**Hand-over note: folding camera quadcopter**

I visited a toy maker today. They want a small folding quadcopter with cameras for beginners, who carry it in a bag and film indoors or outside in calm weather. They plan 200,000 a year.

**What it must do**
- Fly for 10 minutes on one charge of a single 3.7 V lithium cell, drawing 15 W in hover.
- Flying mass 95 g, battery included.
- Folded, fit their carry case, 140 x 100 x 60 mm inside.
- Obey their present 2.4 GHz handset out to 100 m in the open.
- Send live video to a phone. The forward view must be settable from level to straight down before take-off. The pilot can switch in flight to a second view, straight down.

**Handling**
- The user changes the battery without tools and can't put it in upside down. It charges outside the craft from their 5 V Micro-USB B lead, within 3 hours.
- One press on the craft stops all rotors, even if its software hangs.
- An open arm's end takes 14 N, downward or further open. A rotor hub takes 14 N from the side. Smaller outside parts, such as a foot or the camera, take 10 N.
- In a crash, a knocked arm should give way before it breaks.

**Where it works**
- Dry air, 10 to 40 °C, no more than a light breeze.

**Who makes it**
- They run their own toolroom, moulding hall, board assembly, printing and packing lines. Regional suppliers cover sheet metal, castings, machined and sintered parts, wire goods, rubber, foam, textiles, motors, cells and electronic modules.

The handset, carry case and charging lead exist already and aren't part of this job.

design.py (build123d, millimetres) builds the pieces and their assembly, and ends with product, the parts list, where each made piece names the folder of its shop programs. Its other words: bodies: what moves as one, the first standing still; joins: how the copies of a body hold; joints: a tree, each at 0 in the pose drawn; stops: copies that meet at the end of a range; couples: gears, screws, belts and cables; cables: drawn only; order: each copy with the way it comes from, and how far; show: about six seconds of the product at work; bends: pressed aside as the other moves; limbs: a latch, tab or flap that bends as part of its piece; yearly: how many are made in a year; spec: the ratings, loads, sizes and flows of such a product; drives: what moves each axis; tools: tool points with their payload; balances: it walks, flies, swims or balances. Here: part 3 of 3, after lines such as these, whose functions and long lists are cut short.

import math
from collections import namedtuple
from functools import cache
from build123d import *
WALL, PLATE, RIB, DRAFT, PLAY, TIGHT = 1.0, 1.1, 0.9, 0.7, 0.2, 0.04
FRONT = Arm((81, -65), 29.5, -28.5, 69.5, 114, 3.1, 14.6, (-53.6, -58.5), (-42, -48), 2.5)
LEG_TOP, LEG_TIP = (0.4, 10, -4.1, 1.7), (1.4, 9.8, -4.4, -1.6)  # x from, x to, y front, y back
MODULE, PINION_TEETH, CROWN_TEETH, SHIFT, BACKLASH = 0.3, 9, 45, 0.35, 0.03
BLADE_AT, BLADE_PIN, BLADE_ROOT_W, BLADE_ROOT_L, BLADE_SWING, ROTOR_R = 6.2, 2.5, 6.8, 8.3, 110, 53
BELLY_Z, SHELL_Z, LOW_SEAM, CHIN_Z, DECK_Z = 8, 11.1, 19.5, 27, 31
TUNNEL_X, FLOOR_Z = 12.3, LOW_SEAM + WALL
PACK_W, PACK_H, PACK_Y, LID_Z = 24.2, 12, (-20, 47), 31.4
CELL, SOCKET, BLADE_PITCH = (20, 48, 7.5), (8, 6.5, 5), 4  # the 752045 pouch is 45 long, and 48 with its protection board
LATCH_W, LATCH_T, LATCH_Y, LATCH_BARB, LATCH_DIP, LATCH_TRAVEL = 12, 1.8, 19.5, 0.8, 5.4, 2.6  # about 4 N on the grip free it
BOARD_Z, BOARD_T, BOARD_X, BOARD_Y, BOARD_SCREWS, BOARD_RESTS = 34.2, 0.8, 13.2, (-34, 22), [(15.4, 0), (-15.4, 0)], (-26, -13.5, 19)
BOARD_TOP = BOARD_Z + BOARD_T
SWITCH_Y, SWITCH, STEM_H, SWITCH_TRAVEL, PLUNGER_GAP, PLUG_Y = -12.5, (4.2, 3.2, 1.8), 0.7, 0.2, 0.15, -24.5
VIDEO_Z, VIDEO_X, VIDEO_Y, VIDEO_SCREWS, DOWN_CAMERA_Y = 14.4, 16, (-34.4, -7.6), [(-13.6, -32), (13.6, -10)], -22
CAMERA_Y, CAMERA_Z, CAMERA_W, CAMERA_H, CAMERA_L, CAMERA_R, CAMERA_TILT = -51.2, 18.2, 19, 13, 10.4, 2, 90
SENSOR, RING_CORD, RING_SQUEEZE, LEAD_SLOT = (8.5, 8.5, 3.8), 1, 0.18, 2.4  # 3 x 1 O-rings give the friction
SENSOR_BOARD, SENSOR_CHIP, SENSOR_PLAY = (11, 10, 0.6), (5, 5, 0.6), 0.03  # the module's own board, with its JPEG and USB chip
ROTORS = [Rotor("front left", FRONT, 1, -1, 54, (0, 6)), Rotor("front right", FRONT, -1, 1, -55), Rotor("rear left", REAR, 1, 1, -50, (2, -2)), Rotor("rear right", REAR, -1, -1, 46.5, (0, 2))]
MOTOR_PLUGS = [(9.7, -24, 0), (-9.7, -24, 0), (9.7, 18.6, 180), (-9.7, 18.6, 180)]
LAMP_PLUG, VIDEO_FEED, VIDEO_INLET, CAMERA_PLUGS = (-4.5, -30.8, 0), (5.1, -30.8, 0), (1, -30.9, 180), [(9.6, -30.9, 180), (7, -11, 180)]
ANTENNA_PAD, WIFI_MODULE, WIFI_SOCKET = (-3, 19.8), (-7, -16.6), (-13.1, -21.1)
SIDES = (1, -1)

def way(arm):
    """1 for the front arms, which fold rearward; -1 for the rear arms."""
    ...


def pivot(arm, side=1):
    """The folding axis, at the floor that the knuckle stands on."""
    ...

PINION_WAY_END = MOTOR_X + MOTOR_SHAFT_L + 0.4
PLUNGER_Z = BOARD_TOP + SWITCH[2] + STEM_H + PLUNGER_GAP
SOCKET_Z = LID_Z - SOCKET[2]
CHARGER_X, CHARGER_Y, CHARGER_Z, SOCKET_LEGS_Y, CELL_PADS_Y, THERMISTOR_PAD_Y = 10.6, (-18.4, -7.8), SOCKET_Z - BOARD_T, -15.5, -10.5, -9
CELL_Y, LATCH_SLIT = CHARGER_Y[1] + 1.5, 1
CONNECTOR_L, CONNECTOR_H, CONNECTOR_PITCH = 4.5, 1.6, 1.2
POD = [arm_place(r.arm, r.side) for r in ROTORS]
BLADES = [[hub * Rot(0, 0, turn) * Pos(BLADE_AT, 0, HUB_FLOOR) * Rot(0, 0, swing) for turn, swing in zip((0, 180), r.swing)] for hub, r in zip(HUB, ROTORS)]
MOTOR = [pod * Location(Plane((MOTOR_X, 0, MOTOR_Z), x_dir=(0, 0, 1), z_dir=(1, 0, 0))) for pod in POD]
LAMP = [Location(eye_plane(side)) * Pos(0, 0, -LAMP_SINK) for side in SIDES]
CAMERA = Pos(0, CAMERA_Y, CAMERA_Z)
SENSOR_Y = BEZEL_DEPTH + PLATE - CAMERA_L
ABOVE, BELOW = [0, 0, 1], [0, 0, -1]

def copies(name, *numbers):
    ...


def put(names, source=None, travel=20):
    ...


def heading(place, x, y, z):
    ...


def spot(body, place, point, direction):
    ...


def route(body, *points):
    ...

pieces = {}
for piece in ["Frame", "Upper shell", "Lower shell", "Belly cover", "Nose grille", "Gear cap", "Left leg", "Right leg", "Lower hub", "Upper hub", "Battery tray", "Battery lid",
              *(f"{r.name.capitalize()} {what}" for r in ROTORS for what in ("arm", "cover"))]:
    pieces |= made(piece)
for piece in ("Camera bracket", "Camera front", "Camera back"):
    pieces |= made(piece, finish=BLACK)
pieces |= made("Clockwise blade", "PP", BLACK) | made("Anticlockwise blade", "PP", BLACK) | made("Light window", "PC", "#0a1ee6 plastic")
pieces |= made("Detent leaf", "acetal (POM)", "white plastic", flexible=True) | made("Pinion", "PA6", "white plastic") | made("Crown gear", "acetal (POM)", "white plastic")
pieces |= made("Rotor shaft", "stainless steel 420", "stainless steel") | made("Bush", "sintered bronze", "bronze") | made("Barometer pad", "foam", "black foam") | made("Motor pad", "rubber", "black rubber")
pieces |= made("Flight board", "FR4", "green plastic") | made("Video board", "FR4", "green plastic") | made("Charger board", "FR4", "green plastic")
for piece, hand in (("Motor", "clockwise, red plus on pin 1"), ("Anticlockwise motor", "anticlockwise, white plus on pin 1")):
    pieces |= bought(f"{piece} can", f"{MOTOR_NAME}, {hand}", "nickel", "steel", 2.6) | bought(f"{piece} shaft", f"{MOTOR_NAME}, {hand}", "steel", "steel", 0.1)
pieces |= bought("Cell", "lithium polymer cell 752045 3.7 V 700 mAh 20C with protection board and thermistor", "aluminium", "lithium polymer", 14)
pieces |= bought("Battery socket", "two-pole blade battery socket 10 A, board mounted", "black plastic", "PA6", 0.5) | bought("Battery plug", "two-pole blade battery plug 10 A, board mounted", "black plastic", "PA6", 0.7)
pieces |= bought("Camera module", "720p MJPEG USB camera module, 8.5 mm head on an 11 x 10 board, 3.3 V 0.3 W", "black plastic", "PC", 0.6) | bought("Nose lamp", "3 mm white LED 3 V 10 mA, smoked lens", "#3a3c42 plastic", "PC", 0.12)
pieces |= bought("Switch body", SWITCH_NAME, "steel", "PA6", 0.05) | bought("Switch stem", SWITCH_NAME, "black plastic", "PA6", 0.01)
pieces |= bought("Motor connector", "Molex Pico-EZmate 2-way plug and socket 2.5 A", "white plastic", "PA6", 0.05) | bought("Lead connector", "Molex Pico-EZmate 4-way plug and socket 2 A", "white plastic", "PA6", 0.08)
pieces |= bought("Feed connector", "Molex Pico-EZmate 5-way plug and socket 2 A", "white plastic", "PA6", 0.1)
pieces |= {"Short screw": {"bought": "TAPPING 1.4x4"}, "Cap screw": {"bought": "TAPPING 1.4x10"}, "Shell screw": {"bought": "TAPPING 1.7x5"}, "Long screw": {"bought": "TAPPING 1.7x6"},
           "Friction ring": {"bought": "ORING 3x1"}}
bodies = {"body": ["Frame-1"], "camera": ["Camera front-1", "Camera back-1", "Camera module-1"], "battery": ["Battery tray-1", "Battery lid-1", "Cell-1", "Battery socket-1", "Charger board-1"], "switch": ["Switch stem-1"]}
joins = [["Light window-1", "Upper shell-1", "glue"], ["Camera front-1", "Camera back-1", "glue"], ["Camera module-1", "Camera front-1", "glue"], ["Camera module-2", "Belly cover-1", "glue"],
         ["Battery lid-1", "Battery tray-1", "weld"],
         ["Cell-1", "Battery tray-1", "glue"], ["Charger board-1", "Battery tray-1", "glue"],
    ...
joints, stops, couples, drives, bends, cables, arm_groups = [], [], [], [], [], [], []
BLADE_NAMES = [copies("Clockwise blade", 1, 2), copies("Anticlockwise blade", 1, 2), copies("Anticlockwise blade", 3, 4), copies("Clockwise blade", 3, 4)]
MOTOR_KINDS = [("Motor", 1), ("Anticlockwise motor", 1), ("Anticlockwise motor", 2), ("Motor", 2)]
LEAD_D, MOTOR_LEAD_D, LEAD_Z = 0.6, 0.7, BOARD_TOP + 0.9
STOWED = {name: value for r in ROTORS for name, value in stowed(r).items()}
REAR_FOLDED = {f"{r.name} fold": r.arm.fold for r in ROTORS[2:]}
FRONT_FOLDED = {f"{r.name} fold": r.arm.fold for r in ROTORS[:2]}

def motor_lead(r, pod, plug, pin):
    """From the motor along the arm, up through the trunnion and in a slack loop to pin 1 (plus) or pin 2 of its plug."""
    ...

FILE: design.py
for n, (r, pod, blades, plug, (kind, copy)) in enumerate(zip(ROTORS, POD, BLADE_NAMES, MOTOR_PLUGS, MOTOR_KINDS), 1):
    shell, cover, leg_name = f"{r.name.capitalize()} arm-1", f"{r.name.capitalize()} cover-1", ["Left leg-1", "Right leg-1"][n - 1:n]
    can, armature = f"{kind} can-{copy}", f"{kind} shaft-{copy}"
    small, large, spindle, cap, lower, upper, detent = (f"{p}-{n}" for p in ("Pinion", "Crown gear", "Rotor shaft", "Gear cap", "Lower hub", "Upper hub", "Detent leaf"))
    cover_fix, cap_fix, hub_fix, leg_fix = copies("Short screw", 2 * n - 1, 2 * n), copies("Cap screw", 2 * n - 1, 2 * n), f"Short screw-{8 + n}", copies("Long screw", n) if leg_name else []
    low_bush, top_bush, pad = *copies("Bush", n, n + 4), f"Motor pad-{n}"
    outward, fold, rotor, motor = heading(pod, 1, 0, 0), f"{r.name} fold", f"{r.name} rotor", f"{r.name} motor"
    bodies |= {f"{r.name} arm": [shell, cover, pad, can, cap, low_bush, top_bush, *leg_name, *cover_fix, *cap_fix, *leg_fix], rotor: [spindle, large, lower, upper, hub_fix], motor: [armature, small]}
    joins += [[low_bush, shell, "press"], [top_bush, cap, "press"], [small, armature, "press"], [large, spindle, "press"], [lower, spindle, "press"], [can, shell, "press"], [pad, cover, "glue"]]
    joints += [{"name": fold, "type": "hinge", "on": "body", "moves": f"{r.name} arm", "at": pivot(r.arm, r.side), "axis": [0, 0, r.side * way(r.arm)], "range": [0, r.arm.fold],
                "holds_by": [detent, shell], "lifted": True, "after": STOWED | (REAR_FOLDED if r.arm is FRONT else {})},
               {"name": rotor, "type": "hinge", "on": f"{r.name} arm", "moves": rotor, "at": pod.position, "axis": [0, 0, r.sense]},
               {"name": motor, "type": "hinge", "on": f"{r.name} arm", "moves": motor, "at": MOTOR[n - 1].position, "axis": outward * r.sense}]
    for k, (blade, place, swing) in enumerate(zip(blades, BLADES[n - 1], r.swing), 1):
        bodies[f"{r.name} blade {k}"] = [blade]  # swings freely, and only the spin holds it out
        joints.append({"name": f"{r.name} blade {k}", "type": "hinge", "on": rotor, "moves": f"{r.name} blade {k}", "at": place.position, "axis": ABOVE, "range": [-BLADE_SWING - swing, BLADE_SWING - swing], "holds_by": "load"})
    stops += [{"joint": fold, "at": angle, "between": [shell, "Frame-1" if r.arm is FRONT else "Lower shell-1"]} for angle in (0, r.arm.fold)]
    couples.append({"follows": motor, "drive": rotor, "ratio": CROWN_TEETH / PINION_TEETH, "between": [small, large]})
    drives.append({"joint": rotor, "by": [can, armature], "rated": 0.003, "peak": 0.005, "speed": 53000, "brake": False})
    bends.append([detent, shell])
    cables += [{"d": MOTOR_LEAD_D, "finish": f"{colour} rubber", "through": motor_lead(r, pod, plug, pin)} for pin, colour in enumerate(("red", "blue") if r.sense < 0 else ("white", "black"), 1)]
    hooked_in = {"put": [f"@cover {n}"], "turn": {"at": (pod * Pos(PINION_WAY_END, 0, WALL)).position, "axis": heading(pod, 0, -1, 0), "angle": 7}, "path": [outward * -1.5, [0, 0, -15]]}
    arm_groups += [{"group": f"motor {n}", "steps": [put([can, armature]), put(small, outward, 6)]},
                   {"group": f"cover {n}", "steps": [put(cover), put(pad, ABOVE)]},
                   {"group": f"cap {n}", "steps": [put(cap), put(top_bush, BELOW, 8)]},
                   {"group": f"spindle {n}", "steps": [put(spindle), put(large, BELOW, 14), put(f"@cap {n}", ABOVE), put(lower, ABOVE)]},  # the hub is pressed on with the shaft's foot on an anvil
                   {"group": f"arm {n}", "steps": [put(shell), put(low_bush, ABOVE), *([put(leg_name, BELOW), put(leg_fix, ABOVE)] if leg_name else []), put(f"@motor {n}", BELOW), hooked_in,
                                                   put(cover_fix, BELOW), put(f"@spindle {n}", ABOVE), put(cap_fix, BELOW), put(blades, ABOVE), put(upper, ABOVE), put(hub_fix, ABOVE)]}]

joints += [{"name": "camera tilt", "type": "hinge", "on": "body", "moves": "camera", "at": CAMERA.position, "axis": [1, 0, 0], "range": [0, CAMERA_TILT], "holds_by": ["Friction ring-1", "Camera front-1"]},
           {"name": "battery", "type": "slide", "on": "body", "moves": "battery", "at": [0, PACK_Y[1], SOCKET_Z], "axis": [0, 1, 0], "range": [0, 62], "comes_out": True, "after": {"latch": LATCH_DIP}},
           {"name": "switch", "type": "slide", "on": "body", "moves": "switch", "at": [0, SWITCH_Y, PLUNGER_Z], "axis": BELOW, "range": [0, SWITCH_TRAVEL]}]  # the button, a tab of the upper shell, bends 0.35 to press it
stops += [{"joint": "camera tilt", "at": 0, "between": ["Camera front-1", "Frame-1"]}, {"joint": "camera tilt", "at": CAMERA_TILT, "between": ["Camera front-1", "Camera bracket-1"]},
          {"joint": "battery", "at": 0, "between": ["Battery tray-1", "Frame-1"]}]
limbs = [{"name": "latch", "of": "Battery lid-1", "box": [[-LATCH_W / 2 - 0.3, LATCH_Y, LID_Z + PLATE - LATCH_T - 0.2], [LATCH_W / 2 + 0.3, PACK_Y[1] + 1, LID_Z + 4]], "at": [0, LATCH_Y, LID_Z + PLATE - LATCH_T / 2], "axis": [-1, 0, 0], "range": [0, LATCH_DIP]}]

# Supply rails
#   VBAT: cell, 3.7 V, 4.6 A in hover, 8 A flat out and 9.6 A at most, by two 24 AWG leads to the charger board, through its 10 A fuse, and by the blade connector to the flight board's inner planes.
#   VBUS: 5 V, 0.36 A from the Micro-USB port in the side of the pack, only while the pack is out; U1 on the charger board ends the charge at 4.2 V and reads the cell's thermistor by a third lead.
#   VSW:  VBAT through the power latch Q5, which the button starts and the processor holds, 0.8 A; it feeds U5, the video board and the lamps.
#   +3V0: regulator U5 on the flight board, 60 mA, for processor, gyro, barometer, receiver and current amplifiers.
#   +3V3: boost stage U4 (3.66 V) and regulator U2 on the video board, 0.54 A for the WiFi module and both cameras; it holds down to 2.8 V at its inlet.
# Loads
#   Motors 1 to 4: low-side transistors Q1 to Q4 with flywheel diodes, connectors J1 to J4 with plus on pin 1, two 28 AWG leads each. Each takes 1.8 A flat out, and would take 6.6 A blocked:
#     the processor reads the shunts R21 to R24 through the amplifiers U6 to U9 in every pulse, keeps each motor to 2.2 A, and stops all four when one stays there for 0.1 s.
#   Nose lamps: Q7, connector J5, two leads each.  Video board: J6, one four-core lead with five-way plugs, which fit no other socket.  Receiver and WiFi module: one antenna each.
#   Cameras: one four-core lead each; they send JPEG frames of about 50 kB in bulk transfers, up to 20 a second.
#   The button pulls the processor's reset pin low through D6, whatever its program does: the outputs float, R5 to R8 pull the gates down, and all four motors stop.
#     Once the button is let go, the processor takes hold of Q5 only if the supply has just come up; else VSW drops.
AHEAD, ASTERN = (0, -1, 0), (0, 1, 0)
VIDEO_LEAD_Z, MOUTH = VIDEO_Z + BOARD_T + 0.8, CONNECTOR_L / 2
for side, place in zip(SIDES, LAMP):
    for pole, colour in zip(SIDES, ("red", "black")):
        x = LAMP_PLUG[0] + CONNECTOR_PITCH * (side + pole / 2)
        cables.append({"d": LEAD_D, "finish": f"{colour} rubber", "through": [spot("body", place, (1.25 * pole, 0, -4), BELOW),
                       *route("body", ((side * 9 + pole, -46.5, 38.5), (-side * 0.8, 0.6, 0)), ((x, -39.5, 37), (0, 1, -0.2)), ((x, LAMP_PLUG[1] - MOUTH, LEAD_Z), ASTERN))]})
for x, y, d, colour in ((-BLADE_PITCH / 2, CELL_PADS_Y, 1, "red"), (BLADE_PITCH / 2, CELL_PADS_Y, 1, "black"), (0, THERMISTOR_PAD_Y, LEAD_D, "yellow")):
    cables.append({"d": d, "finish": f"{colour} rubber", "through": route("battery", ((x, CELL_Y, FLOOR_Z + WALL + 0.8), AHEAD), ((x, y, CHARGER_Z), ABOVE))})
# The video board's feed and the front camera's lead each lie in a loop of 50 under the frame's floor, so that they are plugged in with the belly cover lying beside the body.
LOOP_Z, LOOP_Y, INLET_X, SOCKET_X = LOW_SEAM - 0.8, -17.4, VIDEO_INLET[0], CAMERA_PLUGS[0][0]

cables += [{"d": 1.1, "finish": "grey rubber", "through": route("body", ((VIDEO_FEED[0], VIDEO_FEED[1] - MOUTH, LEAD_Z), AHEAD), ((3.6, -37.4, 31.5), BELOW), ((0, -35.5, 22), BELOW), ((-1, -32.2, LOOP_Z), (-0.6, 1, 0)),
                                                                ((-7, -28.5, LOOP_Z), (-1, 0.4, 0)), ((-11.5, -22.5, LOOP_Z), ASTERN), ((-5, LOOP_Y, LOOP_Z), (1, 0, 0)), ((INLET_X, -22.5, LOOP_Z - 0.4), (0, -1, -0.2)),
                                                                ((INLET_X, VIDEO_INLET[1] + MOUTH, VIDEO_LEAD_Z), AHEAD))},
           {"d": 1, "finish": "black rubber", "through": [spot("camera", CAMERA, (0, SENSOR_Y + SENSOR[2] + SENSOR_BOARD[2] + SENSOR_CHIP[2], 0), ASTERN),
                                                           *route("body", ((0, CAMERA_Y + 3, CAMERA_Z - 1.4), (0, 1, -0.3)), ((0, -42.5, 16.5), ASTERN), ((2.2, -36.4, 16.3), (0.8, 1, 0.1)), ((8, -34, LOOP_Z - 0.6), (1, 0.1, 0)),
                                                                  ((SOCKET_X + 6.6, -28, LOOP_Z - 0.4), ASTERN), ((SOCKET_X + 6.6, LOOP_Y - 3.3, LOOP_Z - 0.4), ASTERN), ((SOCKET_X + 3.3, LOOP_Y, LOOP_Z - 0.4), (-1, 0, 0)),
                                                                  ((SOCKET_X, LOOP_Y - 3.3, LOOP_Z - 0.4), AHEAD), ((SOCKET_X, CAMERA_PLUGS[0][1] + MOUTH, VIDEO_LEAD_Z), AHEAD))]},
           {"d": 1, "finish": "black rubber", "through": route("body", ((0, DOWN_CAMERA_Y + SENSOR_BOARD[1] / 2, BELLY_Z + WALL + SENSOR[2] + SENSOR_BOARD[2] / 2), ASTERN), ((0.5, -7.5, 10.2), (0.2, 1, 0)), ((3.2, -3.6, 13.2), (0.5, 0, 1)),
                                                               ((CAMERA_PLUGS[1][0] - 0.6, -7, VIDEO_LEAD_Z + 0.2), (0.2, -1, 0)), ((CAMERA_PLUGS[1][0], CAMERA_PLUGS[1][1] + MOUTH, VIDEO_LEAD_Z), AHEAD))},
           {"d": 0.8, "finish": "white rubber", "through": route("body", ((*ANTENNA_PAD, BOARD_TOP), ABOVE), ((ANTENNA_PAD[0], ANTENNA_PAD[1] + 3, 38), ASTERN), ((0.5, 34, 38), (1, 0, 0)), ((4, 26, 38), AHEAD))},
           {"d": 0.8, "finish": "black rubber", "through": route("body", ((*WIFI_SOCKET, VIDEO_Z + BOARD_T + 2), (-0.3, 1, 0.3)), ((-16, -12, 17.5), ASTERN), ((-15.3, -6.8, 16.5), (0.2, 1, -0.8)), ((-15, -4, 13), BELOW),
                                                                ((-15, -7.5, 10.5), AHEAD), ((-15, -28, 10.5), AHEAD))}]

order = [*arm_groups,
         {"group": "flight board", "steps": [put("Flight board-1"), put("Battery plug-1", BELOW), put(["Switch body-1", "Switch stem-1"], ABOVE),
                                             put([*copies("Motor connector", 1, 2, 3, 4), "Lead connector-1", "Feed connector-1", "Barometer pad-1"], ABOVE)]},
         {"group": "video board", "steps": [put("Video board-1"), put([*copies("Lead connector", 2, 3), "Feed connector-2"], ABOVE)]},
         {"group": "grille", "steps": [put("Nose grille-1"), *(put(f"Nose lamp-{n}", heading(place, 0, 0, -1), 5) for n, place in enumerate(LAMP, 1))]},
         {"group": "top", "steps": [put("Upper shell-1"), put("Light window-1", BELOW)]},
         {"group": "lens", "steps": [put("Camera front-1"), put("Camera module-1", ASTERN)]},
         {"group": "camera", "steps": [put("Camera bracket-1"), *(put(f"Friction ring-{n}", (-side, 0, 0), 5) for n, side in enumerate(SIDES, 1)),
                                       put("Camera back-1", ABOVE, 15) | {"turn": {"at": CAMERA.position, "axis": [1, 0, 0], "angle": CAMERA_TILT}}, put("@lens", AHEAD)]},
         {"group": "belly", "steps": [put("Belly cover-1"), put("Camera module-2", ABOVE), put("@video board", ABOVE), put(copies("Short screw", 15, 16), ABOVE)]},
         {"group": "charger", "steps": [put("Charger board-1"), put("Battery socket-1", ABOVE)]},
         {"group": "pack", "steps": [put("Battery tray-1"), put("Cell-1", ABOVE), put("@charger", ABOVE), put("Battery lid-1", ABOVE)]},
         # The body is built upward in a nest that also carries the pods; each leaf clamps its arm on the pin until the shell above takes the trunnion.
         put("Lower shell-1"), put("@arm 3", ABOVE), put("@arm 4", ABOVE), put(copies("Detent leaf", 3, 4), ABOVE),
         put("Frame-1", ABOVE, 25), put(copies("Shell screw", 5, 6, 7, 8), BELOW), put("@flight board", ABOVE), put(copies("Short screw", 13, 14), ABOVE),  # the rear plugs go up through the deck first
         put("@arm 1", ABOVE), put("@arm 2", ABOVE), put(copies("Detent leaf", 1, 2), ABOVE), put("@grille", ABOVE),
         put("@top", ABOVE, 25), put([*copies("Long screw", 3, 4), *copies("Shell screw", 1, 2, 3, 4)], BELOW, 30),  # all leads are plugged into the flight board before the top goes on
         put("@camera", BELOW), put(copies("Short screw", 17, 18), BELOW), put("@belly", BELOW), put(copies("Shell screw", 9, 10, 11, 12), BELOW), put("@pack", ASTERN, 65)]

# At 107 g it hovers at about 7,400 rpm and 2.9 mN m a rotor. The centre of mass lies 4 ahead of the rotors' middle, so the front pair lifts 53%.
# With 0.57 ohm in each motor's circuit and 0.07 in the pack, a full cell gives 8,900 rpm and lifts 155 g; at 3.7 V it gives 8,100 rpm and 128 g.
ROTOR_THRUST = 0.48  # N, the load on a hub: 0.38 flat out, and a quarter more in a gust
HAND, FINGER = 14, 10  # N, on the end of an arm and on small parts
SPUN = {f"{r.name} rotor": 1440 for r in ROTORS}
product = {
    "name": "Folding camera quadcopter", "yearly": 200000, "pieces": pieces, "bodies": bodies, "joins": joins, "joints": joints, "stops": stops, "couples": couples,
    "limbs": limbs, "bends": bends, "drives": drives, "cables": cables, "order": order, "balances": True,
    "tools": [{"on": "Camera module-1", "at": [0, CAMERA_Y - CAMERA_L, CAMERA_Z], "payload_kg": 0}],
    "show": [{"move": {"switch": SWITCH_TRAVEL}, "seconds": 0.2}, {"move": {"switch": 0}, "light": True, "seconds": 0.2},
             {"move": SPUN | {"camera tilt": CAMERA_TILT}, "seconds": 2, "steady": True},
             {"move": {name: 2 * turn for name, turn in SPUN.items()} | {"camera tilt": 0}, "seconds": 1.5, "steady": True},
             {"move": {name: value + 2 * SPUN.get(name, 0) for name, value in STOWED.items()}, "seconds": 0.7}, {"move": REAR_FOLDED, "seconds": 0.9}, {"move": FRONT_FOLDED, "seconds": 0.9}],
    "spec": {"grams": 107, "volts": 3.7, "watts": 17, "run_hours": 0.15, "size": [None, None, 52],
             "loads": [*({"on": f"Gear cap-{k + 1}", "newtons": HAND, "way": push} for k in (0, 2) for push in (heading(POD[k], 0, -way(ROTORS[k].arm), 0), BELOW)),  # against the open stop, and down
                       *({"on": f"Upper hub-{n}", "newtons": ROTOR_THRUST, "way": ABOVE} for n in range(1, 5)),
                       {"on": "Upper hub-1", "newtons": HAND, "way": heading(POD[0], -1, 0, 0)},  # a knock from the side
                       {"on": "Left leg-1", "newtons": FINGER, "way": ASTERN, "at": (POD[0] * Pos(sum(LEG_TIP[:2]) / 2, sum(LEG_TIP[2:]) / 2, -FRONT.z)).position},
                       {"on": "Camera front-1", "newtons": FINGER, "way": ABOVE}]},
}
